Hi, our packing-line customers are still printing labels and sticking them on cartons by hand. I want a free-standing print-and-apply labeling machine that we can roll up to a conveyor they already have. It prints a self-adhesive label and puts it on the side of a carton that has stopped there. Think 100 machines a year, and under €7,000 each to build with everything in it. We have our own sheet-metal, welding and machine shop, plus regular suppliers for castings, mouldings, extrusions, grinding, plating, painting and automation parts.

What it has to do: 15 cartons a minute, label within ±1 mm. The carton's side stands up to 240 mm off the machine's body. The label's middle must be adjustable from 1000 to 1130 mm above the floor, and by 40 mm along the conveyor. That happens only when the carton changes, so a few minutes is fine. The first labels are 96 × 54 mm on a 70 mm liner, in rolls of 200 mm on a 76 mm core. Other sizes will follow, and they mustn't need a new machine. We can't fence the conveyor side, so nothing that moves out there may push harder than 100 N.

Floor space is 1.4 m across the conveyor by 1.1 m along it, with everything extended. Keep it under 1.55 m tall, lids open too, so people can see over the line, and under 180 kg so two people can roll it. It's a dry hall with 220 V, 50 Hz, and the circuit has 320 W left for us. There's compressed air at 0.5 MPa. It also has to carry the customer's 24-inch all-in-one PC (VESA 100, M4) and a keyboard. One stop button must take away the air and the printer's mains.

## Design

**What the brief comes down to**

- One carton every 4 s.
- A label carried 240 mm out from the body and set down within ±1 mm.
- Two adjustments that are rarely used.
- A moving part that people can touch. Normal push stays under 100 N, but the structure must survive full line pressure.

**Getting the label from printer to carton**

1. **Press the label on with a pad.** Blowing it across needs no moving arm, but over 240 mm of free flight nothing holds the label to ±1 mm. A vacuum pad holds it until contact.

2. **Buy a complete tabletop printer and lay it on its side.** A bare print engine is easier to build in, but generally costs more, and the €7,000 decides. Upright, the printer delivers a flat label and the pad needs a quarter turn. On its side, the peel edge is vertical and the label already faces the carton.

3. **Two air slides.** The peel edge lies 17 mm behind the printer's front face, so the pad must reach 16 mm inside to take a label. It couldn't then travel outward past the case. A bought guided cylinder (10 bore, 70 stroke) draws it clear first.

4. **A 25 × 400 cylinder makes the main stroke.** At home the pad face is 127 mm inside the deck edge, and 127 + 240 = 367 mm, so 400 leaves 33 mm. An electric axis costs more and needs its own force limit. With air, a regulator sets the force:
   - at 0.15 MPa, 491 mm² × 0.15 = 74 N out and 412 mm² × 0.15 = 62 N home;
   - the regulator has a key lock, and a pressure switch bars the stroke above 0.16 MPa;
   - at 0.5 MPa the push would be 245 N. The upright's foot then sees 245 × 174 / (12 × 62² / 6) = 6 MPa in bending, against a yield strength of about 240.

5. **The rail moves and its blocks stand still.** A fixed rail would stick out into the conveyor's space all the time. Here a 530 mm rail on a 10 × 32 aluminium arm runs through two fixed blocks and withdraws with the pad. A floating joint keeps the cylinder from fighting the rail.

6. **A sprung pad.** It gives 29 mm on two Ø6 posts in ball bushings. The spring (1.4 wire, 22 outside, 6 coils) has a rate of about 0.64 N/mm, so 13 N at rest and 31 N at the end. It can take 22 N × 29 mm = 0.64 J. The moving 2.9 kg at 300 mm/s brings 0.13 J. The cylinder keeps pushing meanwhile, so a photo sensor reverses the stroke once the pad has given 2 mm. Four screws change the pad for another label size.

**Moving the label's place on the carton**

7. **Printer and applicator ride together**, so no adjustment disturbs the pad against the peel edge. Slots under the upright set that once, ±2 mm.

8. **Height by handwheel.** A motor would be idle between carton changes. An M16 × 2 screw lifts about 400 N over 150 mm in 75 turns, at an estimated 1.5 N m. With the handle 54.5 mm from the axis that is 28 N by hand. The lead (0.043) is far below thread friction (about 0.15), so the screw holds itself. Four Ø25 posts guide the stage, two in ball bushings and two in clamps that lock it.

9. **Along the conveyor**, four ball blocks run on two Ø20 rods with 45 mm of travel and one screw clamp.

**Cabinet, deck and stations**

10. **A welded frame of 40 × 40 × 2 tube** with folded 1.5 mm panels. A partition separates the controls in front from the lift behind. Hinged doors would take 1.32 m along the conveyor as they pass 90°, where 1.1 m is allowed, and 1.43 m across it when swung right back. So the doors lift out: two flat tabs and four screws hold each to the frame, magnets steady it while the screws are undone, and its earth lead unplugs.

11. **A 12 mm aluminium deck, 22 kg.** Equally stiff steel would be 8.3 mm thick and weigh 44 kg, and the extra 22 kg would use up most or all of the slack under 180 kg.

12. **Casters for moving, feet for working.** On an uneven floor two diagonal casters can carry nearly everything: 90 kg each at 180 kg, against a rating of 100. But printer and lift draw the weight toward the right rear caster. Its share has to be worked out, and if it tops 100 kg, stronger casters go in.

13. **Two stainless poles.** One holds a box with a touchscreen, start and stop; the other holds the PC and keyboard tray. Their leads run inside.

**Power, air and moving lines**

14. The printer takes 150 W and the PC 65 W. The 24 V side uses an estimated 1.6 A, or 38 W, so its 100 W supply has ample room.

15. The stop button drops a safety relay, which cuts the valves, vents the air and opens two contactors in the printer's mains. Resetting moves nothing; a second press starts a slow air fill.

16. A cable chain of 34 links follows the stroke with the pad's vacuum tube, two 4 mm tubes and the sensor cable. The applicator's lines rise through one Ø35 deck hole, with slack below for the lift.

**How the pieces are made**

At 100 a year, a €20,000 mould or die would add €200 to each machine in the first year. So nothing needs its own tool.

- Frame: sawn S235 tube, drilled, welded, powder coated. Rivet nuts take the screws, because the wall is too thin to tap.
- Panels, doors, boxes: laser-cut DC01, folded to an inside radius of one thickness, with lips that stop short of the corners.
- Deck, stage plates, applicator: 6061 plate, routed or milled, left bare. The arm is sawn from flat bar.
- Posts and rods: hardened shafting, ground and hard-chromed, since balls run on them.
- Clamp flanges: turned C45. Jack nut: bronze on a steel screw.
- Chain tray, tow bracket, blow tube and its bracket, poles and PC plate: 304 sheet and tube.
- Backplate, tie plate, stays, door tabs: laser-cut S235, zinc plated.
- Bought: printer, cylinders, guide, bushings, gearbox, valves, controls, casters.

**Order of assembly, and reaching things later**

1. Weld the bottom frame, stand the panels and partition on it, lay the top rails on last. Coat, then set the rivet nuts.
2. Fit casters, feet and the wired backplate.
3. Build lift and cross stage on the deck, then screw the deck down.
4. Add slide plate, upright and shelf, then the applicator with its chain. Tighten the floating joint last.
5. Bolt in the printer, then fit blow tube, poles, PC and screen box.
6. Run tubes and wires, plug in the doors' earth leads and screw the doors on. Test earth, leaks and stop. Set the pad to the peel edge.

Controls are reached by lifting out the front doors, the lift screw through a rear hatch, and the label roll under the printer's lid.

**Check against the brief**

| Target | Verdict |
|---|---|
| 15 a minute | Met by calculation: 0.47 s pick slide + 0.49 feed + 1.33 out + 0.07 contact + 0.67 home = 3.0 s of the 4 s allowed. Valve delays to be tested |
| ±1 mm | To be tested. The dowelled joints leave ±0.38 mm at worst, which setting removes |
| 240 mm reach | Met: 240 + 2 to trip the sensor = 242 mm needed. The pad reaches 273 mm past the deck edge, and 247 mm past the printer's plate, which overhangs the deck by 26 mm |
| Height 1000 to 1130 | Met: 989 to 1139 |
| 40 mm along conveyor | Met: 45 |
| Labels and roll | Met for 96 × 54: pad 100 × 56, platen 112 for the 70 liner, room for a 200 roll on a 75.5 spindle; other sizes need their own pad |
| 100 N | Met for steady push: 74 N, or 79 N at the pressure switch's limit. Impact to be tested. Missed at the returning head's trap until a pressure-sensitive edge lines it |
| 1.4 × 1.1 m | Met: 1.24 × 0.98 m, keyboard tray to extended pad and mains cord to crank handle. The cabinet doors lift out, so service adds nothing |
| 1.55 m tall | Met: 1.38 m; 1.39 m with the lid open and the lift up, 1.44 m as the lid swings |
| 180 kg | Met by estimate, 150 to 160 kg; to be weighed |
| 320 W | Met by estimate: 150 + (65 + 38) / 0.85 = 271 W |
| PC, keyboard, stop | Met: four M4 screws on the VESA 100 pattern, a 330 mm tray for a 296 mm keyboard, and one button that vents the air and opens the printer's contactors |
| €7,000 | Not costed; the full parts list has to be priced before release. The tabletop printer, air drives, hand adjustment and tool-free pieces serve it |

**Trade-offs I accept**

- Still open, not accepted: the stroke is unguarded, and the head returns at 600 mm/s with about 0.5 J. The trap between head and machine needs a risk assessment. Before release, a soft pressure-sensitive edge must line it and send the head out again when touched, and a test must show that the returning head stays under 100 N. The edge's place and give have to be worked out: if sensor and valve take an estimated 50 ms, the head goes on for 30 mm, yet the edge may stand only 5 mm past the printer's plate, and head and printer are 16 mm apart. If no edge fits, the return must be slowed as well: 300 mm/s halves the run-on and makes the cycle 3.7 s.
- The extended pad moves an estimated 0.3 mm under 31 N.
- The pick unit's two shafts carry the pressing force in plain bushes. Its maker's load ratings have to be checked at 74 N, and at 245 N for a failed regulator.
- The cross stage moves only toward the doors from its rear stop. Further back, the raised applicator would meet the PC.
- The full lift range takes 75 turns. At an assumed turn a second that's 1¼ minutes, within the few allowed.

The model doesn't yet have the pressure-sensitive edge.

design.py (build123d, millimetres) builds the pieces and their assembly, and ends with product, the parts list, where each made piece names the folder of its shop programs. Its other words: bodies: what moves as one, the first standing still; joins: how the copies of a body hold; joints: a tree, each at 0 in the pose drawn; stops: copies that meet at the end of a range; loops: pins that close a linkage; couples: gears, screws, belts and cables; springs: their two ends; cables: drawn only; order: each copy with the way it comes from, and how far; show: about six seconds of the product at work; yearly: how many are made in a year; spec: the ratings, loads, sizes and flows of such a product; drives: what moves each axis; tools: tool points with their payload; unit: two parts of one bought reducer or screw; tolerances: datums, sizes and fits that matter, by piece. Part 1 of 5:

FILE: design.py
"""Side print-and-apply labeler: a cabinet, a label printer on its side and a pneumatic tamp applicator."""
import functools
import math

from build123d import *


LEFT, RIGHT, FRONT, BACK, DOWN, UP = (-1, 0, 0), (1, 0, 0), (0, -1, 0), (0, 1, 0), (0, 0, -1), (0, 0, 1)
SIDES = (-1, 1)
CUT = Mode.SUBTRACT

# Metric fasteners
PITCH = {3: 0.5, 4: 0.7, 5: 0.8, 6: 1, 8: 1.25, 12: 1.75, 16: 2}
CORE = {3: 2.5, 4: 3.3, 5: 4.2, 6: 5, 8: 6.8, 12: 10.2, 16: 14}
CLEAR = {3: 3.4, 4: 4.5, 5: 5.5, 6: 6.6, 8: 9}
SINK = {3: (6.5, 3.5), 4: (8, 4.5), 5: (9.5, 5.5), 6: (11, 6.5), 8: (15, 8)}  # counterbore, depth
CAP_HEAD = {3: 5.5, 4: 7, 5: 8.5, 6: 10, 8: 13}
BUTTON_HEAD = {3: 5.7, 4: 7.6, 5: 9.5, 6: 10.5, 8: 14}
CAP_KEY = {3: 2.5, 4: 3, 5: 4, 6: 5, 8: 6}
LOW_KEY = {3: 2, 4: 2.5, 5: 3, 6: 4, 8: 5}
RIVET_NUT = {4: (6, 11), 5: (7, 12), 8: (11, 17)}  # hole, length
CLINCH = {3: (4.2, 6.3, 1.5), 4: (5.4, 7.9, 2), 5: (6.4, 8.7, 2)}  # hole, body, height
STANDOFF_D, STANDOFF_L, WASHER_T = 8.7, 20, 1.6
LEAD_IN = 0.5
RUNNING, LOCATING, TIGHT = 0.05, 0.02, 0.04  # clearances, off the shaft; a pressed bush's oversize

# Cabinet
CAB_W, CAB_D, CAB_H, CAB_Z = 800, 850, 590, 88
TUBE, TUBE_WALL, TUBE_R = 40, 2, 3
CAB_TOP, CAB_MID, FLOOR_Z = CAB_Z + CAB_H, CAB_Z + CAB_H / 2, CAB_Z + TUBE
OPEN_W, OPEN_D, OPEN_H = CAB_W - 2 * TUBE, CAB_D - 2 * TUBE, CAB_H - 2 * TUBE
SHEET, PANEL_LIP, PANEL_GAP, FLOOR_LAP = 1.5, 18, 2, 16
WELD_GAP, DOOR_GAP = 0.2, 3
PANEL_H = OPEN_H - 2 * WELD_GAP  # the top rails are laid on the standing panels and tacked last, so that the height needs no play
DOOR_W, DOOR_H = (OPEN_W - 3 * DOOR_GAP) / 2, OPEN_H - 2 * DOOR_GAP
TAB_SIZE, TAB_T, TAB_HOLES, TAB_SPAN, TAB_X = 50, 3, 30, 340, TUBE + DOOR_GAP / 2  # flat tabs hold the doors, which lift out
PULL_W, PULL_H, PULL_CUT_W, PULL_CUT_H, PULL_X = 44, 118, 32, 96, 284
CATCH_X, CATCH_Y, CATCH_HOLES, CATCH_H = 50, 26, 34, 20
VENT_Y, VENT_Z, VENT_ROWS, VENT_ROW_PITCH, VENT_SLOTS, VENT_PITCH, VENT_ANGLE = 208, 303, 5, 25, 5, 28, 45
SIDE_HOLE_Y, SIDE_HOLE_Z, SIDE_HOLE_D = 267, 600, 34
GLAND_X, GLAND_Y = 690, 170
MAIN_Y, MAIN_Z, MAIN_HOLES, MAIN_PLATE, MAIN_PLATE_T, MAIN_BODY = 150, 603, 36, 48, 4, 60  # main switch on the left panel
FILTER_Y, FILTER_Z, FILTER_HOLES = 420, 500, 56  # air service unit on the left panel
HATCH_W, HATCH_H, HATCH_X, HATCH_Z, HATCH_LAP = 300, 260, 560, 470, 20  # opening in the rear panel to grease the lift
SENSOR_SOCKET_X, SENSOR_SOCKET_Z = 720, 280
CASTER_X, CASTER_Y, CASTER_HOLES, CASTER_H, CASTER_TRAIL, WHEEL_D = 55, 50, 70, 80, 20, 50
CASTER_PLATE_L, CASTER_PLATE_W, CASTER_PLATE_T, FOOT_OFFSET = 180, 94, CAB_Z - CASTER_H, 100
CASTER_TOP_T, FOOT_L = 5, 100
DECK_T = 12
DECK_Z = CAB_TOP + DECK_T
DECK_SCREW_X, DECK_SCREW_Y = 250, 225  # from the middle
DECK_HOLE_X, DECK_HOLE_Y, DECK_HOLE_D = 367, 224, 35
DECK_EARTH = (620, 440)

# Backplate and controls
BACKPLATE_W, BACKPLATE_H, BACKPLATE_T, BACKPLATE_EDGE = 600, 430, 4, 15
PARTITION_Y, PARTITION_W, PARTITION_H = 340, OPEN_W + 2 * FLOOR_LAP, OPEN_H - SHEET  # carries the controls within reach, and walls the lift off
PARTITION_Z, PARTITION_OVER = FLOOR_Z + SHEET + PARTITION_H / 2, CAB_TOP - 30  # cables pass over its folded lip
BACKPLATE_Y = PARTITION_Y + SHEET - STANDOFF_L - BACKPLATE_T
DIN_L, DIN_W, DIN_H = 540, 35, 7.5  # EN 60715 top-hat rail
DEVICE_Z, DUCT_Z, TERMINAL_Z, VALVE_Z = 530, 430, 345, 240
DEVICE_H, TERMINAL_H, DUCT_H, DUCT_D, DUCT_PITCH, RAIL_SCREW_X = 90, 44, 50, 60, 20, 258
BREAKER_X, SUPPLY_X, PLC_X, SAFETY_X, PC_SUPPLY_X, SOCKET_X = 180, 250, 370, 475, 630, 590
CONTACTOR_XS, TERMINAL_XS = (530, 580), (200, 300, 400)
DUMP_X, MANIFOLD_X, SWITCH_XS = 270, 410, (540, 600, 660)  # the switches read supply, apply pressure and vacuum
AIR_FIXINGS = [(DUMP_X, 44), (MANIFOLD_X, 116), *[(x, 42) for x in SWITCH_XS]]  # middle, screw pitch
VALVE_XS = [MANIFOLD_X + 24 * (k - 1.5) for k in range(4)]  # apply, pick, vacuum, blow
AIR_FOOT, AIR_SCREW_Z = 4, 13

# Poles and their clamp flanges: bore, base, hub, base height, height, bolt circle
POLE_D, POLE_STOCK, POLE_WALL, POLE_HOLE = 38, 38.1, 2, 32  # the holes under the poles pass moulded plugs
POLE_BORE = POLE_STOCK - 2 * POLE_WALL
POLE_CAP_HOLE = 16
POLE_FLANGE = dict(bore=POLE_D, base=76, hub=56, base_h=12, height=32, circle=66)
POST_CLAMP = dict(bore=25, base=62, hub=42, base_h=8, height=24, circle=52, pilot=(32, 3))
SLIT = 2

# Screen box
SCREEN_X, SCREEN_Y, BOX_Z = 216, 90, 1086
BOX_W, BOX_H, BOX_FRONT, BOX_BACK, BOX_KNEE, BOX_SLOPE = 200, 220, -54, 75, 62, 17
BOX_BROW = BOX_FRONT + (BOX_H - BOX_KNEE) * math.tan(math.radians(BOX_SLOPE))
SCREEN_W, SCREEN_H, SCREEN_CUT_W, SCREEN_CUT_H, SCREEN_DEPTH = 178, 138, 166, 126, 30
BUTTON_X, BUTTON_Z, BUTTON_HOLE, BUTTON_DEPTH = 58, 32, 22.3, 40  # IEC 60947-5-1 mounting hole
BOX_RIM, COVER_SCREW_X, COVER_SCREW_Z, LATCH_Y, LATCH_HOLES, LATCH_FOOT = 16, 70, 10, 64, 30, 2
BOX_FRAME_T, DOUBLER_W, DOUBLER_D, DOUBLER_T = 3, 160, 92, 5

# Computer station
PC_POLE_X, PC_POLE_Y, PC_POLE_TOP = 202, 575, 1120
CLAMP_BACK, CLAMP_NOSE, CLAMP_W, CLAMP_H, CLAMP_R, CLAMP_SCREW_X, CLAMP_HOLES = 100, 42, 56, 40, 5, 30, (36, 20)
CLAMP_CRANK, CLAMP_KNEES, CLAMP_KNEE_R = 50, (-10, -22), 10
VESA, VESA_Z = 100, 1209  # VESA MIS-D 100, M4
PC_W, PC_H, PC_RISE, PC_BULGE, PC_RIM = 540, 316, 12, 40, 10
PC_SOCKETS = [(176, 6), (193, 12), (212, 13)]  # place and width of 19 V, Ethernet and USB A in the underside
PC_PLATE_W, PC_PLATE_T, PC_PLATE_TOP, PC_PLATE_DROP = 116, 4, 58, 128
PC_X, PC_Y = PC_POLE_X - CLAMP_BACK - PC_PLATE_T, PC_POLE_Y + CLAMP_CRANK
PC_CLAMP_Z, TRAY_CLAMP_Z = PC_POLE_TOP - CLAMP_H / 2, 1030
TRAY_Z, TRAY_L, TRAY_W, TRAY_T, TRAY_LIP, KEYBOARD_X = 985, 270, 330, 3, 12, -170
TRAY_ARM_W, TRAY_ARM_L, TRAY_ARM_H = 92, 95, 72

# Lift
STAGE_X, STAGE_Y, POST_X, POST_Y, POST_D, POST_SEAT, POST_THREAD = 633, 517, 85, 133, 25, 3, 18
BASE_Z, LIFT_DOWN, LIFT_UP = DECK_Z + 84, 30, 120
BUSHING_D, BUSHING_L, BUSHING_FLANGE, BUSHING_FLANGE_T, BUSHING_CIRCLE = 40, 59, 62, 8, 51  # LMF25UU
TIE_T, TIE_EDGE = 8, 20
TIE_Z = DECK_Z + BUSHING_FLANGE_T - BUSHING_L - LIFT_UP
POST_L = BASE_Z + POST_SEAT - TIE_Z
NUT_D, NUT_L, NUT_FLANGE, NUT_FLANGE_T, NUT_CIRCLE = 24, 22, 48, 8, 37
JACK_M, JACK_JOURNAL, JACK_JOURNAL_L, JACK_RELIEF, JACK_RELIEF_D = 16, 18, 18, 4, 13
JACK_HEAD_D, JACK_HEAD_H, JACK_STUB_L = 28, 7, 12
JACK_BUSH_D, JACK_BUSH_FLANGE, JACK_BUSH_RIM = 24, 30, 3
JACK_Z = DECK_Z + JACK_BUSH_RIM
JACK_L = JACK_Z - (TIE_Z - TIE_T - NUT_FLANGE_T - LIFT_DOWN - 2 * PITCH[JACK_M])
GEARBOX_W, GEARBOX_H, GEARBOX_FOOT, GEARBOX_HOLES, GEARBOX_HUB = 56, BASE_Z - LIFT_DOWN - DECK_Z, 6, (70, 40), 14
CRANK_D, CRANK_FLAT, CRANK_FLAT_L, CRANK_RISE, WHEEL_HUB, WHEEL_RIM = 12, 5, 24, 32, 24, 125  # the jack's stub has the same size and flat
CRANK_FRONT, WHEEL_Y = GEARBOX_W / 2 + GEARBOX_HUB - CRANK_FLAT_L, CAB_D + 6 - STAGE_Y
CRANK_L = WHEEL_Y + WHEEL_HUB - CRANK_FRONT
BEARING_Y, BEARING_W, BEARING_T, BEARING_H, BEARING_HOLES, CRANK_BUSH_D = 283, 44, 16, 46, 30, 16

# Cross stage
BASE_W, BASE_L, BASE_T = 220, 386, 12
BAR_T, BAR_H, BAR_Z, BAR_SCREW_X = 15, 46, BASE_Z + BASE_T, 45
BAR_Y = (BASE_L - BAR_T) / 2
ROD_D, ROD_X, ROD_RISE, ROD_SEAT, ROD_THREAD = 20, 75, 26, 3, 18
ROD_Z, ROD_L = BAR_Z + ROD_RISE, BASE_L - 2 * (BAR_T - ROD_SEAT)
RUNNER_W, RUNNER_L, RUNNER_H, RUNNER_HOLES, RUNNER_Y = 54, 50, 41, 40, 108  # SC20UU
BLOCK_W, BLOCK_L, BLOCK_UP, BLOCK_DOWN, BLOCK_HOLES, BLOCK_SCREW_Z = 44, 40, 21, 23, 22, -16  # the stage's clamp
BLOCK_FIXING, BLOCK_SLIT_TOP, COLLAR_W = 14, 15, 12
CROSS = (BASE_L - RUNNER_L) / 2 - BAR_T - RUNNER_Y  # toward the doors; further back, the lifted applicator would meet the computer
SLIDE_T, SLIDE_Z = 12, ROD_Z + BLOCK_UP
SLIDE_LEFT, SLIDE_FRONT, SLIDE_TONGUE, SLIDE_HALF, SLIDE_BACK, SLIDE_WING = -229, -185, 67, 104, 137, -87
SHELF_T, SHELF_Z = 10, SLIDE_Z + SLIDE_T
SHELF_LEFT, SHELF_RIGHT, SHELF_FRONT, SHELF_BACK, SHELF_R = -130, 155, -167, 333, 20
SHELF_SCREWS = [*[(x, -148) for x in (-118, -38, 42)], *[(x, 118) for x in (-38, 42)]]
SHELF_EARTH = (130, 318)
STAY_YS, STAY_W, STAY_T, STAY_H, STAY_FOOT, STAY_HOLES_X, STAY_HOLES_Z = (-39, 285), 30, 4, 134, 80, (-66, -42), (35, 120)

# Printer as it lies; its own sizes count from its front left lower corner
PRINTER_X, PRINTER_Y, PRINTER_Z = 488, 396, SHELF_Z + SHELF_T
PRINTER_W, PRINTER_L, PRINTER_H, PRINTER_FOOT, BAY_H, FASCIA = 320, 490, 278, 10, 91, 14
PRINTER_FEET = [(y, z) for y in (38, 436) for z in (53, 236)]
PLATE_Y, PLATE_Z, PLATE_L, PLATE_H, PLATE_T = 15, 13, 445, 240, 8
PLATE_X = PRINTER_X + PRINTER_W + PRINTER_FOOT
MOUTH_X, LID_SEAM = 150, 210
LID_PIN_X, LID_PIN_D, KNUCKLE_L, KNUCKLE_YS = -4, 3, 40, (110, 380)
WINDOW = [(24, 80, 8), (122, 80, 8), (122, 425, 8), (24, 425, 8)]
WEB_X, WEB_Z, WEB_W, WEB_T, PLATEN_L = 186, 164, 70, 0.2, 112
LABEL_L, LABEL_W = 96, 54  # die-cut labels in the middle of the liner
PLATEN, PINCH, PEEL = (WEB_X + 10, 37, 10), (WEB_X + 26.35, 37, 6.35), (WEB_X + 1.5, 18.5, 1.5)  # x, y, radius
WEB_GUIDE, ROLL, REWIND = (WEB_X + 6, 130, 6), (127, 369, 100), (262, 200, 25)
RIBBON_SUPPLY, RIBBON_TAKE_UP = (85, 190, 30), (72, 85, 22)
RIBBON_GUIDES = [(WEB_X - 4.5, 80, 4), (WEB_X - 3.5, 29, 3), (158, 29, 3)]
MOTOR = (250, 110, 6)
BELTS = {"Platen": (PLATEN, 18, 76), "Rewind": (REWIND, 36, 67), "Ribbon": (RIBBON_TAKE_UP, 30, 58)}  # shaft, pulley radius, height
BELT_W, CHEEK_Z, BOSS_TOP = 6, 228, 259
BLOW_X, BLOW_Y, BLOW_TOP, BLOW_L, BLOW_D, BLOW_WALL, BLOW_HOLES, BLOW_PITCH = 213, -3, 227, 130, 8, 2, 5, 12
BLOW_THREAD, JET_D = 7, 1  # the jets blow square at the pad, 20 past the peel bar
BLOW_CLAMP_L, BLOW_CLAMP_W, BLOW_CLAMP_H, BLOW_CLAMP_Z, BLOW_CLAMP_NOSE = 46, 14, 10, 220, 9
BLOW_BRACKET_X, BLOW_BRACKET_W, BLOW_BRACKET_T, BLOW_BRACKET_Z, BLOW_BRACKET_HOLES = 242, 18, 4, 242, 8

# Applicator; its own sizes count from the cylinder's shoulder, on its axis
AXIS_X, AXIS_Y, AXIS_Z = 454, 277, 1010
STROKE, BORE, CYLINDER_L, ROD_END, PORT_INSET = 400, 25, 470, 50, 8  # ISO 6432: nose M22 x 1.5, rod M10 x 1.25, G1/8
NOSE_T, NOSE_FRONT, NOSE_SCREW_ZS, SADDLE_AT = 12, -18, (-19, 30), (18, -39)
BEAM_Y, BEAM_T, BEAM_TOP, BEAM_BOTTOM, BEAM_STEP_X, BEAM_STEP_Z, BEAM_END = 32, 12, 42, -48, -69, 21, -119
UPRIGHT_W, UPRIGHT_T, UPRIGHT_TOP, PACKER_T = 62, 12, -22, 15
UPRIGHT_X, UPRIGHT_Y, UPRIGHT_FOOT = NOSE_T - UPRIGHT_W / 2, BEAM_Y + BEAM_T + PACKER_T, SHELF_Z - AXIS_Z
UPRIGHT_PLAY = 2  # each way, in slots that set the pad's edge to the peel bar
UPRIGHT_HOLES, PACKER_HOLES, PACKER_DOWELS, PACKER_Z = 40, 24, 50, (UPRIGHT_TOP + BEAM_BOTTOM) / 2
GUSSET_L, GUSSET_H, GUSSET_T, GUSSET_SCREW_Z, GUSSET_HOLES = 77, 52, 12, 37, (22, 62)
GUSSET_DOWEL_Z, DOWEL_IN, DOWEL_OUT = 25, 10, 6  # how deep the dowels of upright and gusset sit, and how far they stand out
GUIDE_XS, GUIDE_HOLES, GUIDE_H, RAIL_L, RAIL_PITCH, RAIL_HOLES, RAIL_X = (-82, -20), 25, 16, 530, 40, 13, -250  # MGN15H
RAIL_XS = [RAIL_X + RAIL_PITCH * (k - RAIL_HOLES // 2) for k in range(RAIL_HOLES)]
GUIDE_W, PIN_D, PIN_L = 32, 3, 10
ARM_Y, ARM_T, ARM_H, ARM_HOLES, ARM_DOWELS = BEAM_Y + BEAM_T + GUIDE_H, 10, 32, 11, 26
COUPLING_X, COUPLING_L, REED_XS = 38, 48, (-438, -36)
EJECTOR_SCREW_XS, EJECTOR_H = (-36, -26), 28
LINK, LINK_H, LINK_W, LINKS, LOWER_LINKS, BEND_LINKS, CHAIN_X, CHAIN_Y = 20, 18, 24, 34, 10, 7, -124, 79
LINK_TURN, LINK_SWING = 180 / BEND_LINKS, 45
CHAIN_END_X, CHAIN_END_HOLES, CHAIN_END_H, CHAIN_LUG = 22, 26, 19, 7
CHAIN_TRAY_W, CHAIN_TRAY_H, CHAIN_TRAY_SCREW_XS = 70, 26, (-109, -82)
ARM_TAIL = RAIL_X - RAIL_L / 2
HOOD_START, HOOD_END, HOOD_BACK, HOOD_H = BEAM_STEP_X - 310, ARM_TAIL - 30, ARM_Y + ARM_T + 4.5, 44  # over the arm's tail, with a finger's room
CHAIN_Z = BEAM_STEP_Z + SHEET + CHAIN_END_H / 2
TOW_X, TOW_W, TOW_T, TOW_HOLES, TOW_SCREW_Z, TOW_FLANGE = 34, 32, 4, 18, 8, 42
PLUG_BLOCK_H = 11

# Head; its own sizes count from the head plate's back, at its front edge and the label's middle height
HEAD_X, HEAD_Y, HEAD_Z = 561, 243, PRINTER_Z + WEB_Z
HEAD_T, HEAD_L, HEAD_H = 12, 137, 56
PICK, PICK_END, PICK_SLIDER, PICK_W, PICK_H, PICK_SHAFTS = 70, 10, 45, 48, 31, 30
PICK_L = 2 * PICK_END + PICK_SLIDER + PICK
PICK_Y = (HEAD_L - PICK_L) / 2
PICK_SCREWS = [(HEAD_L / 2 + s * (PICK_L - PICK_END) / 2, z) for s in SIDES for z in (-16, 16)]
PICK_AXIS, PICK_ENDS = 14, (PICK_Y + PICK_END / 2, PICK_Y + PICK_L - PICK_END / 2)
SLIDER_GAP = 1.1  # the slider runs clear of the head plate, and its two shafts take the tamp
CUSHION_X, CUSHION_T, CUSHION_FRONT, CUSHION_L, CUSHION_H = HEAD_T + PICK_H, 8, 19, 60, 88
SLIDER_YS, SLIDER_Z, SLIDER_PIN_D = (26, 48), 17, 4
SLOT_PLAY, SLOT_DEPTH = 0.5, PIN_L / 2 + 1  # a dowel's room each way along its slot, and the blind slot's depth
SLOT_FIT, SLOT_FLANK = 0.06, 0.02  # a slot's width over its dowel, and each flank's tolerance
BACK_X, BACK_T, PAD_T, FACING_T = 85, 8, 16.5, 2
GASKET_T, GASKET_GAP = 1, 0.8  # as cut, and as the screws squeeze it
PAD_X, PAD_Y, PAD_L, PAD_H = BACK_X + BACK_T + GASKET_GAP, 49, 100, 56
PAD_SCREWS = [(PAD_Y + s * 45, z) for s in SIDES for z in (-23, 23)]
PAD_POSTS = [(PAD_Y, s * 35) for s in SIDES]  # above and below the pad's middle
PAD_POST_D, PAD_POST_SEAT, PAD_POST_THREAD, PAD_POST_TIP = 6, 3, 9, 3
PAD_BUSH_D, PAD_BUSH_L, PAD_BUSH_FLANGE, PAD_BUSH_W, PAD_BUSH_RIM, PAD_BUSH_HOLES = 12, 35, 28, 18, 5, 20  # LMH6LUU
CLIP_D, CLIP_OUTSIDE, CLIP_T, CLIP_GROOVE, BUMPER_T = 5, 11, 0.7, 0.75, 1  # DIN 6799 size 5
CUSHION = BACK_X - (CUSHION_X + CUSHION_T + PAD_BUSH_RIM)
CLIP_Z = PAD_POST_SEAT + CUSHION + PAD_BUSH_L + BUMPER_T
SPRING_D, SPRING_WIRE, SPRING_FREE, SPRING_COILS, SPRING_SEAT = 22, 1.4, 66, 6, 6  # 13 to 31 N
SPRING_L = BACK_X - CUSHION_X - CUSHION_T + 2 * SPRING_SEAT
CHAMBER_L, CHAMBER_H, CHAMBER_R, CHAMBER_DEPTH = 92, 44, 12, 14.5
SUCTION_D, SUCTION_CUP, SUCTION_EDGE, SUCTION_COUNTS = 0.6, 2, (6, 9), (7, 3)  # the outer holes lie so far inside the label
SENSOR_ZS, SENSOR_LOW, SENSOR_H, SENSOR_T = (-32, -24), -50, 34, 5

# Datums
ORIGIN = Location()
STAGE = Pos(STAGE_X, STAGE_Y, 0)
PRINTER = Pos(PRINTER_X, PRINTER_Y, PRINTER_Z)
AXIS = Pos(AXIS_X, AXIS_Y, AXIS_Z)
HEAD = Pos(HEAD_X, HEAD_Y, HEAD_Z)
BOX = Pos(SCREEN_X, SCREEN_Y, BOX_Z)
SCREEN = Pos(0, (BOX_FRONT + BOX_BROW) / 2, (BOX_KNEE + BOX_H) / 2) * Rot(90 - BOX_SLOPE, 0, 0)
COMPUTER = Pos(PC_X, PC_Y, VESA_Z)
TRAY = Pos(PC_POLE_X - CLAMP_BACK, PC_Y, TRAY_Z)
UPRIGHT = AXIS * Pos(UPRIGHT_X, UPRIGHT_Y, UPRIGHT_FOOT)
DOORS = [Pos(TAB_X, 0, CAB_MID), Pos(CAB_W - TAB_X, 0, CAB_MID) * Rot(0, 180, 0)]
TABS = [door * Pos(0, -TAB_T, s * TAB_SPAN / 2) for door in DOORS for s in SIDES]
CORNERS = [Pos(x, y, CASTER_H) * Rot(0, 0, turn) for x, turn in ((CASTER_X, 0), (CAB_W - CASTER_X, 180)) for y in (CASTER_Y, CAB_D - CASTER_Y)]
STAYS = [Pos(PLATE_X, STAGE_Y + y, PRINTER_Z - STAY_T) for y in STAY_YS]
RUNNERS = [STAGE * Pos(s * ROD_X, y, ROD_Z) for s in SIDES for y in (-RUNNER_Y, RUNNER_Y)]
STAGE_CLAMP = STAGE * Pos(ROD_X, 0, ROD_Z)
BUSHINGS = [STAGE * Pos(s * POST_X, s * POST_Y, DECK_Z) for s in SIDES]
POST_CLAMPS = [STAGE * Pos(-s * POST_X, s * POST_Y, DECK_Z) * Rot(0, 0, 90 + 90 * s) for s in SIDES]
POLE_FLANGES = [Pos(SCREEN_X, SCREEN_Y, DECK_Z), Pos(PC_POLE_X, PC_POLE_Y, DECK_Z), BOX * Rot(180, 0, 0)]
POLE_CLAMPS = [Pos(PC_POLE_X, PC_POLE_Y, z) for z in (TRAY_CLAMP_Z, PC_CLAMP_Z)]
STAGE_STOP = STAGE * Pos(ROD_X, RUNNER_Y + (RUNNER_L + COLLAR_W) / 2, ROD_Z) * Rot(90, 0, 0)
GEARBOX = STAGE * Pos(0, 0, DECK_Z)
CRANK = GEARBOX * Pos(0, 0, CRANK_RISE)
CRANK_BEARING = GEARBOX * Pos(0, BEARING_Y, 0)
LEFT_WALL = Rot(0, 0, -90)
MAIN_SWITCH = Pos(0, MAIN_Y, MAIN_Z) * LEFT_WALL
FILTER = Pos(0, FILTER_Y, FILTER_Z) * LEFT_WALL
HATCH = Pos(HATCH_X, CAB_D, HATCH_Z)
MAINS_PLUG = Pos(698, 338, DECK_Z + 17) * Rot(0, 0, 65)


# ---------------------------------------------------------------- features

def on(point, way):
    """A place on a face; its z points out of the face."""
    return Plane(origin=point, z_dir=way).location


def square(a, b):
    return [(i * a / 2, j * b / 2) for i in SIDES for j in SIDES]


def circle_of(diameter, count=4, start=45):
    turns = [math.radians(start + 360 * k / count) for k in range(count)]
    return [(diameter / 2 * math.cos(t), diameter / 2 * math.sin(t)) for t in turns]


def outline(corners, mode=Mode.ADD):
    """A polygon in the open sketch; a corner (x, y, radius) is rounded."""
    with BuildSketch() as shape:
        Polygon(*[c[:2] for c in corners], align=None)
        for corner in corners:
            if len(corner) > 2:
                fillet(shape.vertices().sort_by_distance(corner[:2])[0], corner[2])
    add(shape.sketch, mode=mode)


def folded(line, t):
    """The section of a sheet that lies left of the line, bent to an inside radius of one thickness."""
    ways = [(Vector(b) - Vector(a)).normalized() for a, b in zip(line, line[1:])]
    near, far = [], []
    for point, before, after in zip(line, ways[:1] + ways, ways + ways[-1:]):
        mitre = Vector(point) + Vector(-before.Y - after.Y, before.X + after.X) * (t / (1 + before.dot(after)))
        turn = before.cross(after).Z
        radii = ((), ()) if abs(turn) < 1e-9 else ((2 * t,), (t,)) if turn > 0 else ((t,), (2 * t,))
        near.append((*point, *radii[0]))
        far.append((mitre.X, mitre.Y, *radii[1]))
    outline(near + far[::-1])


def band(wheels, t, closed=False):
    """A web or belt of thickness t round wheels (x, y, radius); a negative radius is passed clockwise."""
    def side(lift):
        spans = []
        for a, b in zip(wheels, wheels[1:] + wheels[:closed]):
            heading = math.atan2(b[1] - a[1], b[0] - a[0])
            middle = [w[2] + math.copysign(t / 2, w[2]) for w in (a, b)]
            heading -= math.asin((middle[1] - middle[0]) / math.dist(a[:2], b[:2]))
            right = Vector(math.sin(heading), -math.cos(heading))
            spans.append([Vector(w[:2]) + right * (r + lift) for w, r in zip((a, b), middle)])
        arcs = [Edge.make_tangent_arc(a[1], a[1] - a[0], b[0]) for a, b in zip(spans, spans[1:] + spans[:closed])]
        return [Edge.make_line(*span) for span in spans] + arcs, spans[0][0], spans[-1][1]
    outer, inner = side(t / 2), side(-t / 2)
    if closed:
        return add(Face(Wire(outer[0]), [Wire(inner[0])]))
    return add(Face(Wire(outer[0] + inner[0] + [Edge.make_line(outer[k], inner[k]) for k in (1, 2)])))


def clockwise(wheel):
    return (*wheel[:2], -wheel[2])


def block(x, y, z, mode=Mode.ADD):
    """A box between two values on each axis."""
    with Locations((sum(x) / 2, sum(y) / 2, sum(z) / 2)):
        Box(abs(x[1] - x[0]), abs(y[1] - y[0]), abs(z[1] - z[0]), mode=mode)


def boss(point, way, d, length, mode=Mode.ADD):
    with Locations(on(point, way)):
        Cylinder(d / 2, length, align=(Align.CENTER, Align.CENTER, Align.MIN), mode=mode)


def barrel(d, z0, z1, at=(0, 0), mode=Mode.ADD):
    boss((*at[:2], z0), UP, d, z1 - z0, mode)


def hexagon(flats, z0, z1, mode=Mode.ADD):
    with BuildSketch(Plane.XY.offset(z0)) as section:
        RegularPolygon(flats / 2, 6, major_radius=False)
    extrude(section.sketch, z1 - z0, mode=mode)


def turned(profile):
    """A profile of (radius, z) revolved about z."""
    with BuildSketch(Plane.XZ) as section:
        outline(profile)
    revolve(section.sketch, Axis.Z)


def drill(points, way, d, depth):
    with Locations(*[on(p, way) for p in points]):
        Hole(d / 2, depth)


def countersink(points, way, d, wide):
    with Locations(*[on(p, way) for p in points]):
        Cone(d / 2, wide / 2, (wide - d) / 2, align=(Align.CENTER, Align.CENTER, Align.MAX), mode=CUT)


def seat(points, way, d, depth):
    """A bore with a lead-in."""
    drill(points, way, d, depth)
    countersink(points, way, d, d + 2 * LEAD_IN)


def dowel_slot(point, way, along, d, depth):
    """A slot with a lead-in for the second dowel of a pair; it points at the first, so that their pitch is free."""
    mouth = Plane(point, along, way)
    with BuildSketch(mouth) as slot:
        SlotCenterToCenter(2 * SLOT_PLAY, d + SLOT_FIT)
    extrude(slot.sketch, -depth, mode=CUT)
    with BuildSketch(mouth) as rim:
        SlotCenterToCenter(2 * SLOT_PLAY, d + SLOT_FIT + 2 * LEAD_IN)
    extrude(-rim.sketch.face(), LEAD_IN, taper=45, mode=CUT)


def clear(points, way, m, depth, sunk=False):
    drill(points, way, CLEAR[m], depth)
    if sunk:
        drill(points, way, *SINK[m])


def tap(points, way, m, depth, blind=False):
    drill(points, way, m, depth)
    if blind:
        drill(points, way, CORE[m], depth + 3 * PITCH[m])


# ---------------------------------------------------------------- cabinet

DECK_SCREWS = [(CAB_W / 2 + x, CAB_D / 2 + y) for x, y in square(2 * DECK_SCREW_X, CAB_D - TUBE) + square(CAB_W - TUBE, 2 * DECK_SCREW_Y)]
TAB_ZS = [a + b for a, b in square(TAB_SPAN, TAB_HOLES)]
CATCH_XS = [a + b for a, b in square(2 * CATCH_X, CATCH_HOLES)]
STANDOFFS = square(BACKPLATE_W - 2 * BACKPLATE_EDGE, BACKPLATE_H - 2 * BACKPLATE_EDGE)
RAIL_SCREWS = [(CAB_W / 2 + s * RAIL_SCREW_X, z) for z in (DEVICE_Z, TERMINAL_Z, DUCT_Z) for s in SIDES]
AIR_SCREWS = [(x + s * pitch / 2, VALVE_Z + AIR_SCREW_Z) for x, pitch in AIR_FIXINGS for s in SIDES]
FILTER_SCREWS = [(s * FILTER_HOLES / 2, AIR_SCREW_Z) for s in SIDES]
HATCH_SCREWS = square(HATCH_W + HATCH_LAP, HATCH_H + HATCH_LAP)


def frame_tube(plane, length):
    with BuildSketch(plane) as section:
        RectangleRounded(TUBE, TUBE, TUBE_R)
        RectangleRounded(TUBE - 2 * TUBE_WALL, TUBE - 2 * TUBE_WALL, TUBE_R - TUBE_WALL, mode=CUT)
    extrude(section.sketch, length / 2, both=True)


def rivet_nut_holes(points, way, m):
    seat(points, way, RIVET_NUT[m][0], TUBE_WALL)


def make_rear_post():
    with BuildPart() as post:
        frame_tube(Plane.XY, CAB_H)
    return post.part


def make_front_post():
    with BuildPart() as post:
        frame_tube(Plane.XY, CAB_H)
        rivet_nut_holes([(TAB_X - TAB_HOLES / 2 - TUBE / 2, -TUBE / 2, z) for z in TAB_ZS], FRONT, 5)
    return post.part


def make_bottom_cross_rail():
    with BuildPart() as rail:
        frame_tube(Plane.YZ, OPEN_W)
        drill([(0, 0, -TUBE / 2)], DOWN, CLEAR[4], TUBE_WALL)  # weld vent
    return rail.part


def make_bottom_side_rail():
    with BuildPart() as rail:
        frame_tube(Plane.XZ, OPEN_D)
        drill([(0, 0, -TUBE / 2)], DOWN, CLEAR[4], TUBE_WALL)  # weld vent
    return rail.part


def make_top_cross_rail():
    with BuildPart() as rail:
        frame_tube(Plane.YZ, OPEN_W)
        rivet_nut_holes([(s * DECK_SCREW_X, 0, TUBE / 2) for s in SIDES], UP, 8)
        rivet_nut_holes([(x, CATCH_Y - TUBE / 2, -TUBE / 2) for x in CATCH_XS], DOWN, 4)
    return rail.part


def make_top_side_rail():
    with BuildPart() as rail:
        frame_tube(Plane.XZ, OPEN_D)
        rivet_nut_holes([(0, s * DECK_SCREW_Y, TUBE / 2) for s in SIDES], UP, 8)
    return rail.part


def make_caster_plate():
    with BuildPart() as plate:
        with BuildSketch():
            with Locations(((CASTER_PLATE_L - CASTER_PLATE_W) / 2, 0)):
                RectangleRounded(CASTER_PLATE_L, CASTER_PLATE_W, 5)
        extrude(amount=CASTER_PLATE_T)
        tap(square(CASTER_HOLES, CASTER_HOLES), DOWN, 6, CASTER_PLATE_T)
        tap([(FOOT_OFFSET, 0)], DOWN, 12, CASTER_PLATE_T)
    return plate.part


def make_floor_panel():
    with BuildPart() as panel:
        with BuildSketch():
            Rectangle(OPEN_W + 2 * FLOOR_LAP, OPEN_D - 2 * TUBE_R)
            Rectangle(OPEN_W - 2 * TUBE_R, OPEN_D + 2 * FLOOR_LAP)
        extrude(amount=SHEET)
        drill([(GLAND_X - CAB_W / 2, GLAND_Y - CAB_D / 2)], DOWN, 16.5, SHEET)
    return panel.part


def pan(width, height, middle=0):
    """A sheet that faces -y, with a lip folded back along each edge."""
    for plane, span, run in ((Plane.XY, width, height), (Plane.ZY, height, width)):
        with BuildSketch(Plane(origin=(middle, 0, 0), x_dir=plane.x_dir, z_dir=plane.z_dir)) as section:
            folded([(-span / 2, PANEL_LIP), (-span / 2, 0), (span / 2, 0), (span / 2, PANEL_LIP)], SHEET)
        extrude(section.sketch, run / 2 - 2 * SHEET, both=True)


def vents():
    with BuildSketch(Plane.XZ) as slots:
        with Locations(Pos(VENT_Y - CAB_D / 2, VENT_Z - CAB_MID) * Rot(0, 0, -VENT_ANGLE)):
            with GridLocations(VENT_PITCH, VENT_ROW_PITCH, VENT_SLOTS, VENT_ROWS):
                SlotOverall(9, 3)
    extrude(slots.sketch, -SHEET, mode=CUT)


def make_right_panel():
    with BuildPart() as panel:
        pan(OPEN_D - 2 * PANEL_GAP, PANEL_H)
        vents()
        drill([(SIDE_HOLE_Y - CAB_D / 2, 0, SIDE_HOLE_Z - CAB_MID)], FRONT, SIDE_HOLE_D, SHEET)
    return panel.part


def make_left_panel():
    def face(y, z, pattern=((0, 0),)):
        return [(CAB_D / 2 - y + a, 0, z - CAB_MID + b) for a, b in pattern]
    with BuildPart() as panel:
        pan(OPEN_D - 2 * PANEL_GAP, PANEL_H)
        vents()
        drill(face(MAIN_Y, MAIN_Z), FRONT, 10, SHEET)
        clear(face(MAIN_Y, MAIN_Z, square(MAIN_HOLES, MAIN_HOLES)), FRONT, 4, SHEET)
        drill(face(FILTER_Y, FILTER_Z, FILTER_SCREWS), FRONT, CLINCH[4][0], SHEET)
        drill(face(SIDE_HOLE_Y, FILTER_Z), FRONT, SIDE_HOLE_D, SHEET)
    return panel.part


def make_rear_panel():
    x, z = CAB_W / 2 - HATCH_X, HATCH_Z - CAB_MID
    with BuildPart() as panel:
        pan(OPEN_W - 2 * PANEL_GAP, PANEL_H)
        with BuildSketch(Plane.XZ):
            with Locations((x, z)):
                RectangleRounded(HATCH_W, HATCH_H, 10)
        extrude(amount=-SHEET, mode=CUT)
        drill([(x + a, 0, z + b) for a, b in HATCH_SCREWS], FRONT, CLINCH[4][0], SHEET)
        drill([(CAB_W / 2 - SENSOR_SOCKET_X, 0, SENSOR_SOCKET_Z - CAB_MID)], FRONT, 16.5, SHEET)
    return panel.part


def make_rear_hatch():
    with BuildPart() as hatch:
        with BuildSketch(Plane.XZ):
            RectangleRounded(HATCH_W + 2 * HATCH_LAP, HATCH_H + 2 * HATCH_LAP, 10)
        extrude(amount=-SHEET)
        clear([(x, 0, z) for x, z in HATCH_SCREWS], FRONT, 4, SHEET)
    return hatch.part


def make_partition():
    with BuildPart() as wall:
        pan(PARTITION_W, PARTITION_H)
        drill([(x, 0, z + CAB_MID - PARTITION_Z) for x, z in STANDOFFS], FRONT, STANDOFF_D, SHEET)
    return wall.part


def make_door():
    with BuildPart() as door:
        pan(DOOR_W, DOOR_H, (DOOR_W + DOOR_GAP) / 2)
        with BuildSketch(Plane.XZ):
            with Locations((PULL_X, 0)):
                RectangleRounded(PULL_CUT_W, PULL_CUT_H, 1)
        extrude(amount=-SHEET, mode=CUT)
        drill([(TAB_HOLES / 2, 0, z) for z in TAB_ZS], FRONT, CLINCH[5][0], SHEET)
    return door.part


def make_door_tab():
    with BuildPart() as tab:
        with BuildSketch(Plane.XZ):
            RectangleRounded(TAB_SIZE, TAB_SIZE, 4)
        extrude(amount=-TAB_T)
        clear([(x, 0, z) for x, z in square(TAB_HOLES, TAB_HOLES)], FRONT, 5, TAB_T)
    return tab.part


def make_deck():
    def top(places, pattern=((0, 0),)):
        return [(p.position.X + x, p.position.Y + y, DECK_T) for p in places for x, y in pattern]
    with BuildPart() as deck:
        with BuildSketch():
            RectangleRounded(CAB_W, CAB_D, TUBE_R, align=Align.MIN)
        extrude(amount=DECK_T)
        clear(top([ORIGIN], DECK_SCREWS), UP, 8, DECK_T, sunk=True)
        seat([(DECK_HOLE_X, DECK_HOLE_Y, DECK_T)], UP, DECK_HOLE_D, DECK_T)
        seat(top([STAGE]), UP, JACK_BUSH_D, DECK_T)
        tap([DECK_EARTH], DOWN, 5, DECK_T)
        tap(top([GEARBOX], square(*GEARBOX_HOLES)) + top([CRANK_BEARING], [(s * BEARING_HOLES / 2, 0) for s in SIDES]), UP, 5, DECK_T)
        for places, hole, circle in ((POLE_FLANGES[:2], POLE_HOLE, POLE_FLANGE["circle"]), (POST_CLAMPS, POST_CLAMP["pilot"][0], POST_CLAMP["circle"]),
                                     (BUSHINGS, BUSHING_D, BUSHING_CIRCLE)):
            seat(top(places), UP, hole, DECK_T)
            tap(top(places, circle_of(circle)), UP, 5, DECK_T)
    return deck.part


def make_backplate():
    with BuildPart() as plate:
        with BuildSketch(Plane.XZ):
            RectangleRounded(BACKPLATE_W, BACKPLATE_H, 5)
        extrude(amount=-BACKPLATE_T)
        clear([(x, 0, z) for x, z in STANDOFFS], FRONT, 6, BACKPLATE_T)
        tap([(x - CAB_W / 2, 0, z - CAB_MID) for x, z in RAIL_SCREWS + AIR_SCREWS], FRONT, 4, BACKPLATE_T)
    return plate.part


# ---------------------------------------------------------------- poles, screen box and computer stand

def pinch_screw(bore, hub, base_h, height, **_):
    """Where the head of a clamp flange's M4 screw bears."""
    return (6, -(bore + hub) / 4, (base_h + 2 * SLIT + height) / 2)


def flange_foot(bore, pilot):
    """(radius, z) of a clamp flange from the bore out to its seating face; a pilot (diameter, length) centres it in the deck."""
    if not pilot:
        return [(bore / 2, 0)]
    r, c = (pilot[0] - LOCATING) / 2, LEAD_IN
    return [(bore / 2, -pilot[1]), (r - c, -pilot[1]), (r, c - pilot[1]), (r, 0)]


def clamp_flange(bore, base, hub, base_h, height, circle, pilot=None):
    r, c = bore / 2, LEAD_IN
    screw = pinch_screw(bore, hub, base_h, height)
    with BuildPart() as flange:
        turned([*flange_foot(bore, pilot), (base / 2, 0), (base / 2, base_h - c), (base / 2 - c, base_h), (hub / 2, base_h),
                (hub / 2, height - c), (hub / 2 - c, height), (r + c, height), (r, height - c)])
        clear([(x, y, base_h) for x, y in circle_of(circle)], UP, 5, base_h)
        block((-hub, hub), (-hub, 0), (base_h + SLIT, base_h + 2 * SLIT), CUT)  # frees the two jaws from the base
        block((-SLIT / 2, SLIT / 2), (-base, 0), (-height, height), CUT)
        boss(screw, RIGHT, SINK[4][0], hub, CUT)
        clear([screw], RIGHT, 4, screw[0])
        tap([(0, *screw[1:])], RIGHT, 4, hub)
    return flange.part


def make_pole_flange():
    return clamp_flange(**POLE_FLANGE)


def make_post_clamp():
    return clamp_flange(**POST_CLAMP)


def pole(length):
    with BuildPart() as tube:
        with BuildSketch():
            Circle((POLE_D - RUNNING) / 2)
            Circle(POLE_BORE / 2, mode=CUT)
        extrude(amount=length)
    return tube.part


def make_screen_pole():
    return pole(BOX_Z - DECK_Z)


def make_computer_pole():
    return pole(PC_POLE_TOP - DECK_Z)


BOX_LINE = [(BOX_BACK, BOX_H), (BOX_BROW, BOX_H), (BOX_FRONT, BOX_KNEE), (BOX_FRONT, 0), (BOX_BACK, 0)]
COVER_SCREWS = [(s * COVER_SCREW_X, BOX_BACK, COVER_SCREW_Z) for s in SIDES]


def make_box_shell():
    with BuildPart() as shell:
        with BuildSketch(Plane.YZ):
            folded(BOX_LINE, SHEET)
        extrude(amount=BOX_W / 2 - SHEET, both=True)
        with BuildSketch(Plane(SCREEN)):
            RectangleRounded(SCREEN_CUT_W, SCREEN_CUT_H, 1)
        extrude(amount=2 * SHEET, both=True, mode=CUT)
        drill([(s * BUTTON_X, BOX_FRONT, BUTTON_Z) for s in SIDES], FRONT, BUTTON_HOLE, SHEET)
        drill([(0, 0)], DOWN, POLE_HOLE, SHEET)
        clear(circle_of(POLE_FLANGE["circle"]), DOWN, 5, SHEET)
        drill([(s * LATCH_HOLES / 2, LATCH_Y, BOX_H) for s in SIDES], UP, CLINCH[3][0], SHEET)
    return shell.part


def make_box_side():
    with BuildPart() as side:
        with BuildSketch(Plane.YZ):
            outline([BOX_LINE[0], *[(*corner, 2 * SHEET) for corner in BOX_LINE[1:-1]], BOX_LINE[-1]])
        extrude(amount=SHEET / 2, both=True)
    return side.part


def make_box_frame():
    with BuildPart() as frame:
        with BuildSketch(Plane.XZ.offset(-BOX_BACK)):
            with Locations((0, BOX_H / 2)):
                Rectangle(BOX_W - 2 * SHEET, BOX_H - 2 * SHEET)
                RectangleRounded(BOX_W - 2 * BOX_RIM, BOX_H - 2 * BOX_RIM, 5, mode=CUT)
        extrude(amount=BOX_FRAME_T)
        tap(COVER_SCREWS, BACK, 3, BOX_FRAME_T)
    return frame.part


def make_box_doubler():
    with BuildPart() as doubler:  # takes the flange's screws and stiffens the box's floor
        with BuildSketch():
            RectangleRounded(DOUBLER_W, DOUBLER_D, 8)
            Circle(POLE_HOLE / 2, mode=CUT)
        extrude(amount=DOUBLER_T)
        tap(circle_of(POLE_FLANGE["circle"]), DOWN, 5, DOUBLER_T)
    return doubler.part


def make_box_cover():
    with BuildPart() as cover:
        with BuildSketch(Plane.XZ.offset(-BOX_BACK)):
            with Locations((0, BOX_H / 2)):
                RectangleRounded(BOX_W - 2, BOX_H - 2, 3)
        extrude(amount=-SHEET)
        clear(COVER_SCREWS, FRONT, 3, SHEET)
    return cover.part


def pole_clamp_profile():
    half, (far, near) = CLAMP_W / 2, CLAMP_KNEES
    with BuildSketch() as profile:
        outline([(CLAMP_NOSE, -half, CLAMP_R), (CLAMP_NOSE, half, CLAMP_R), (far, half, CLAMP_KNEE_R),
                 (far - CLAMP_CRANK, CLAMP_CRANK + half, CLAMP_KNEE_R), (-CLAMP_BACK, CLAMP_CRANK + half, CLAMP_R),
                 (-CLAMP_BACK, CLAMP_CRANK - half, CLAMP_R), (near - CLAMP_CRANK, CLAMP_CRANK - half, CLAMP_KNEE_R), (near, -half, CLAMP_KNEE_R)])
    return profile.sketch


def make_pole_clamp():
    with BuildPart() as clamp:
        extrude(pole_clamp_profile(), CLAMP_H / 2, both=True)
        seat([(0, 0, -CLAMP_H / 2)], DOWN, POLE_FLANGE["bore"], CLAMP_H)
        block((0, CLAMP_NOSE), (-SLIT / 2, SLIT / 2), (-CLAMP_H, CLAMP_H), CUT)
        clear([(CLAMP_SCREW_X, -CLAMP_W / 2, 0)], FRONT, 6, CLAMP_W / 2, sunk=True)
        tap([(CLAMP_SCREW_X, 0, 0)], FRONT, 6, 16, blind=True)
        tap([(-CLAMP_BACK, CLAMP_CRANK + y, z) for y, z in square(*CLAMP_HOLES)], LEFT, 5, 11, blind=True)
    return clamp.part


def make_computer_plate():
    with BuildPart() as plate:
        with BuildSketch(Plane.YZ):
            with Locations((0, (PC_PLATE_TOP - PC_PLATE_DROP) / 2)):
                RectangleRounded(PC_PLATE_W, PC_PLATE_TOP + PC_PLATE_DROP, 8)
        extrude(amount=PC_PLATE_T)
        clear([(0, y, z) for y, z in square(VESA, VESA)], LEFT, 4, PC_PLATE_T)
        clear([(0, y, z + PC_CLAMP_Z - VESA_Z) for y, z in square(*CLAMP_HOLES)], LEFT, 5, PC_PLATE_T)
    return plate.part

def make_tray_bracket():
    half = TRAY_ARM_W / 2
    with BuildPart() as bracket:
        with BuildSketch():
            folded([(-TRAY_ARM_L, -half), (0, -half), (0, half), (-TRAY_ARM_L, half)], TRAY_T)
        extrude(amount=TRAY_ARM_H)
        with BuildSketch(Plane.XZ):
            outline([(-TRAY_ARM_L, 5), (-16, TRAY_ARM_H), (-TRAY_ARM_L, TRAY_ARM_H)])
        extrude(amount=half, both=True, mode=CUT)
        clear([(0, y, z + TRAY_CLAMP_Z - TRAY_Z) for y, z in square(*CLAMP_HOLES)], RIGHT, 5, TRAY_T)
    return bracket.part


def make_keyboard_tray():
    half = TRAY_W / 2
    with BuildPart() as tray:
        with BuildSketch(Plane.YZ):
            folded([(-half, TRAY_LIP), (-half, -TRAY_T), (half, -TRAY_T), (half, TRAY_LIP)], TRAY_T)
        extrude(amount=2 * TRAY_T - TRAY_L)
        with BuildSketch(Plane.XZ):
            folded([(-TRAY_L, TRAY_LIP), (-TRAY_L, -TRAY_T), (0, -TRAY_T)], TRAY_T)
        extrude(amount=half - 2 * TRAY_T, both=True)
    return tray.part


# ---------------------------------------------------------------- lift and cross stage

POSTS = square(2 * POST_X, 2 * POST_Y)
BAR_SCREWS = square(2 * BAR_SCREW_X, 2 * BAR_Y)
BLOCK_SCREWS = [*[(x + a, y + b) for x, y in square(2 * ROD_X, 2 * RUNNER_Y) for a, b in square(RUNNER_HOLES, RUNNER_HOLES)],
                *[(ROD_X - BLOCK_FIXING, s * BLOCK_HOLES / 2) for s in SIDES]]
UPRIGHT_SCREWS = [(s * UPRIGHT_HOLES / 2, UPRIGHT_T / 2) for s in SIDES]
GUSSET_SCREWS = [(0, UPRIGHT_T + y) for y in GUSSET_HOLES]
FOOT_DOWELS = [(0, UPRIGHT_T / 2), (0, UPRIGHT_T + sum(GUSSET_HOLES) / 2)]  # in the upright and the gusset; their slots keep the axis square


def shafting(d, length, thread, edge):
    """A ground shaft along z, chamfered and tapped M8 at both ends."""
    with BuildPart() as shaft:
        barrel(d - RUNNING, 0, length)
        chamfer(shaft.edges().filter_by(GeomType.CIRCLE), edge)
        tap([(0, 0, 0)], DOWN, 8, thread, blind=True)
        tap([(0, 0, length)], UP, 8, thread, blind=True)
    return shaft.part


def make_lift_post():
    return shafting(POST_D, POST_L, POST_THREAD, 2 * LEAD_IN)


def make_tie_plate():
    with BuildPart() as plate:
        with BuildSketch():
            RectangleRounded(2 * (POST_X + TIE_EDGE), 2 * (POST_Y + TIE_EDGE), TIE_EDGE)
            with GridLocations(0, 160, 1, 2):
                RectangleRounded(2 * (POST_X - TIE_EDGE), 70, 10, mode=CUT)
            Circle(NUT_D / 2 + 0.25, mode=CUT)
        extrude(amount=-TIE_T)
        clear(POSTS, UP, 8, TIE_T)
        clear(circle_of(NUT_CIRCLE), UP, 5, TIE_T)
    return plate.part


def jack_profile():
    """(radius, z) from the lower end up to the head; z = 0 bears on the bush."""
    journal, neck, c = (JACK_JOURNAL - RUNNING) / 2, -JACK_JOURNAL_L, LEAD_IN
    return [(JACK_RELIEF_D / 2, -JACK_L), (JACK_M / 2, (JACK_M - JACK_RELIEF_D) / 2 - JACK_L), (JACK_M / 2, neck), (journal - c, neck),
            (journal, neck + c), (journal, 0), (JACK_HEAD_D / 2, 0), (JACK_HEAD_D / 2, JACK_HEAD_H)]


def jack_stub():
    """(radius, z) from the upper end down to the head."""
    r, top = (CRANK_D - RUNNING) / 2, JACK_HEAD_H + JACK_STUB_L
    return [(r - LEAD_IN, top), (r, top - LEAD_IN), (r, JACK_HEAD_H)]


def make_jack_screw():
    top = JACK_HEAD_H + JACK_STUB_L
    with BuildPart() as screw:
        turned([(0, -JACK_L), *jack_profile(), *jack_stub()[::-1], (0, top)])
        with BuildSketch(Plane.XY.offset(-JACK_JOURNAL_L)):
            Circle(JACK_M)
            Circle(JACK_RELIEF_D / 2, mode=CUT)
        extrude(amount=-JACK_RELIEF, mode=CUT)
        block((CRANK_FLAT, CRANK_D), (-CRANK_D, CRANK_D), (JACK_HEAD_H + LEAD_IN, top), CUT)  # flat for the gearbox's D bore
    return screw.part


def make_crank_shaft():
    with BuildPart() as shaft:
        barrel(CRANK_D - RUNNING, 0, CRANK_L)
        chamfer(shaft.edges().filter_by(GeomType.CIRCLE), LEAD_IN)
        for z in (0, CRANK_L - CRANK_FLAT_L):  # flats for the set screws of gearbox and handwheel
            block((CRANK_FLAT, CRANK_D), (-CRANK_D, CRANK_D), (z, z + CRANK_FLAT_L), CUT)
    return shaft.part


def make_crank_bearing():
    with BuildPart() as bearing:
        with BuildSketch(Plane.XZ):
            Rectangle(BEARING_W, BEARING_H, align=(Align.CENTER, Align.MIN))
        extrude(amount=BEARING_T / 2, both=True)
        seat([(0, BEARING_T / 2, CRANK_RISE)], BACK, CRANK_BUSH_D, BEARING_T)
        clear([(s * BEARING_HOLES / 2, 0, BEARING_H) for s in SIDES], UP, 5, BEARING_H, sunk=True)
    return bearing.part


def make_jack_nut():
    with BuildPart() as nut:
        turned([(0, -NUT_FLANGE_T), (NUT_FLANGE / 2, -NUT_FLANGE_T), (NUT_FLANGE / 2, 0), (NUT_D / 2, 0), (NUT_D / 2, NUT_L - LEAD_IN),
                (NUT_D / 2 - LEAD_IN, NUT_L), (0, NUT_L)])
        tap([(0, 0, NUT_L)], UP, JACK_M, NUT_L + NUT_FLANGE_T)
        tap(circle_of(NUT_CIRCLE), UP, 5, NUT_FLANGE_T)
    return nut.part


def make_stage_base():
    with BuildPart() as base:
        with BuildSketch():
            Rectangle(BASE_W, BASE_L)
        extrude(amount=BASE_T)
        seat(POSTS, DOWN, POST_D, POST_SEAT)
        clear(POSTS, DOWN, 8, BASE_T)
        tap(BAR_SCREWS, DOWN, 6, BASE_T)
    return base.part


def make_end_bar():
    with BuildPart() as bar:
        with BuildSketch(Plane.XZ) as face:
            Rectangle(BASE_W, BAR_H, align=(Align.CENTER, Align.MIN))
            chamfer(face.vertices().group_by(Axis.Y)[-1], 6)
        extrude(amount=BAR_T / 2, both=True)
        clear([(s * ROD_X, -BAR_T / 2, ROD_RISE) for s in SIDES], FRONT, 8, BAR_T, sunk=True)
        seat([(s * ROD_X, BAR_T / 2, ROD_RISE) for s in SIDES], BACK, ROD_D, ROD_SEAT)
        clear([(s * BAR_SCREW_X, 0, BAR_H) for s in SIDES], UP, 6, BAR_H, sunk=True)
    return bar.part


def make_stage_rod():
    return shafting(ROD_D, ROD_L, ROD_THREAD, LEAD_IN)


def make_stage_clamp():
    with BuildPart() as clamp:
        with BuildSketch(Plane.XZ):
            with Locations((0, (BLOCK_UP - BLOCK_DOWN) / 2)):
                Rectangle(BLOCK_W, BLOCK_UP + BLOCK_DOWN)
        extrude(amount=BLOCK_L / 2, both=True)
        seat([(0, -BLOCK_L / 2, 0)], FRONT, ROD_D, BLOCK_L)
        block((-SLIT / 2, SLIT / 2), (-BLOCK_L, BLOCK_L), (-BLOCK_DOWN, BLOCK_SLIT_TOP), CUT)
        clear([(BLOCK_W / 2, 0, BLOCK_SCREW_Z)], RIGHT, 5, BLOCK_W / 2, sunk=True)
        tap([(0, 0, BLOCK_SCREW_Z)], RIGHT, 5, 15, blind=True)
        tap([(-BLOCK_FIXING, s * BLOCK_HOLES / 2, BLOCK_UP) for s in SIDES], UP, 6, 13, blind=True)  # in one jaw, so that the other is free
    return clamp.part
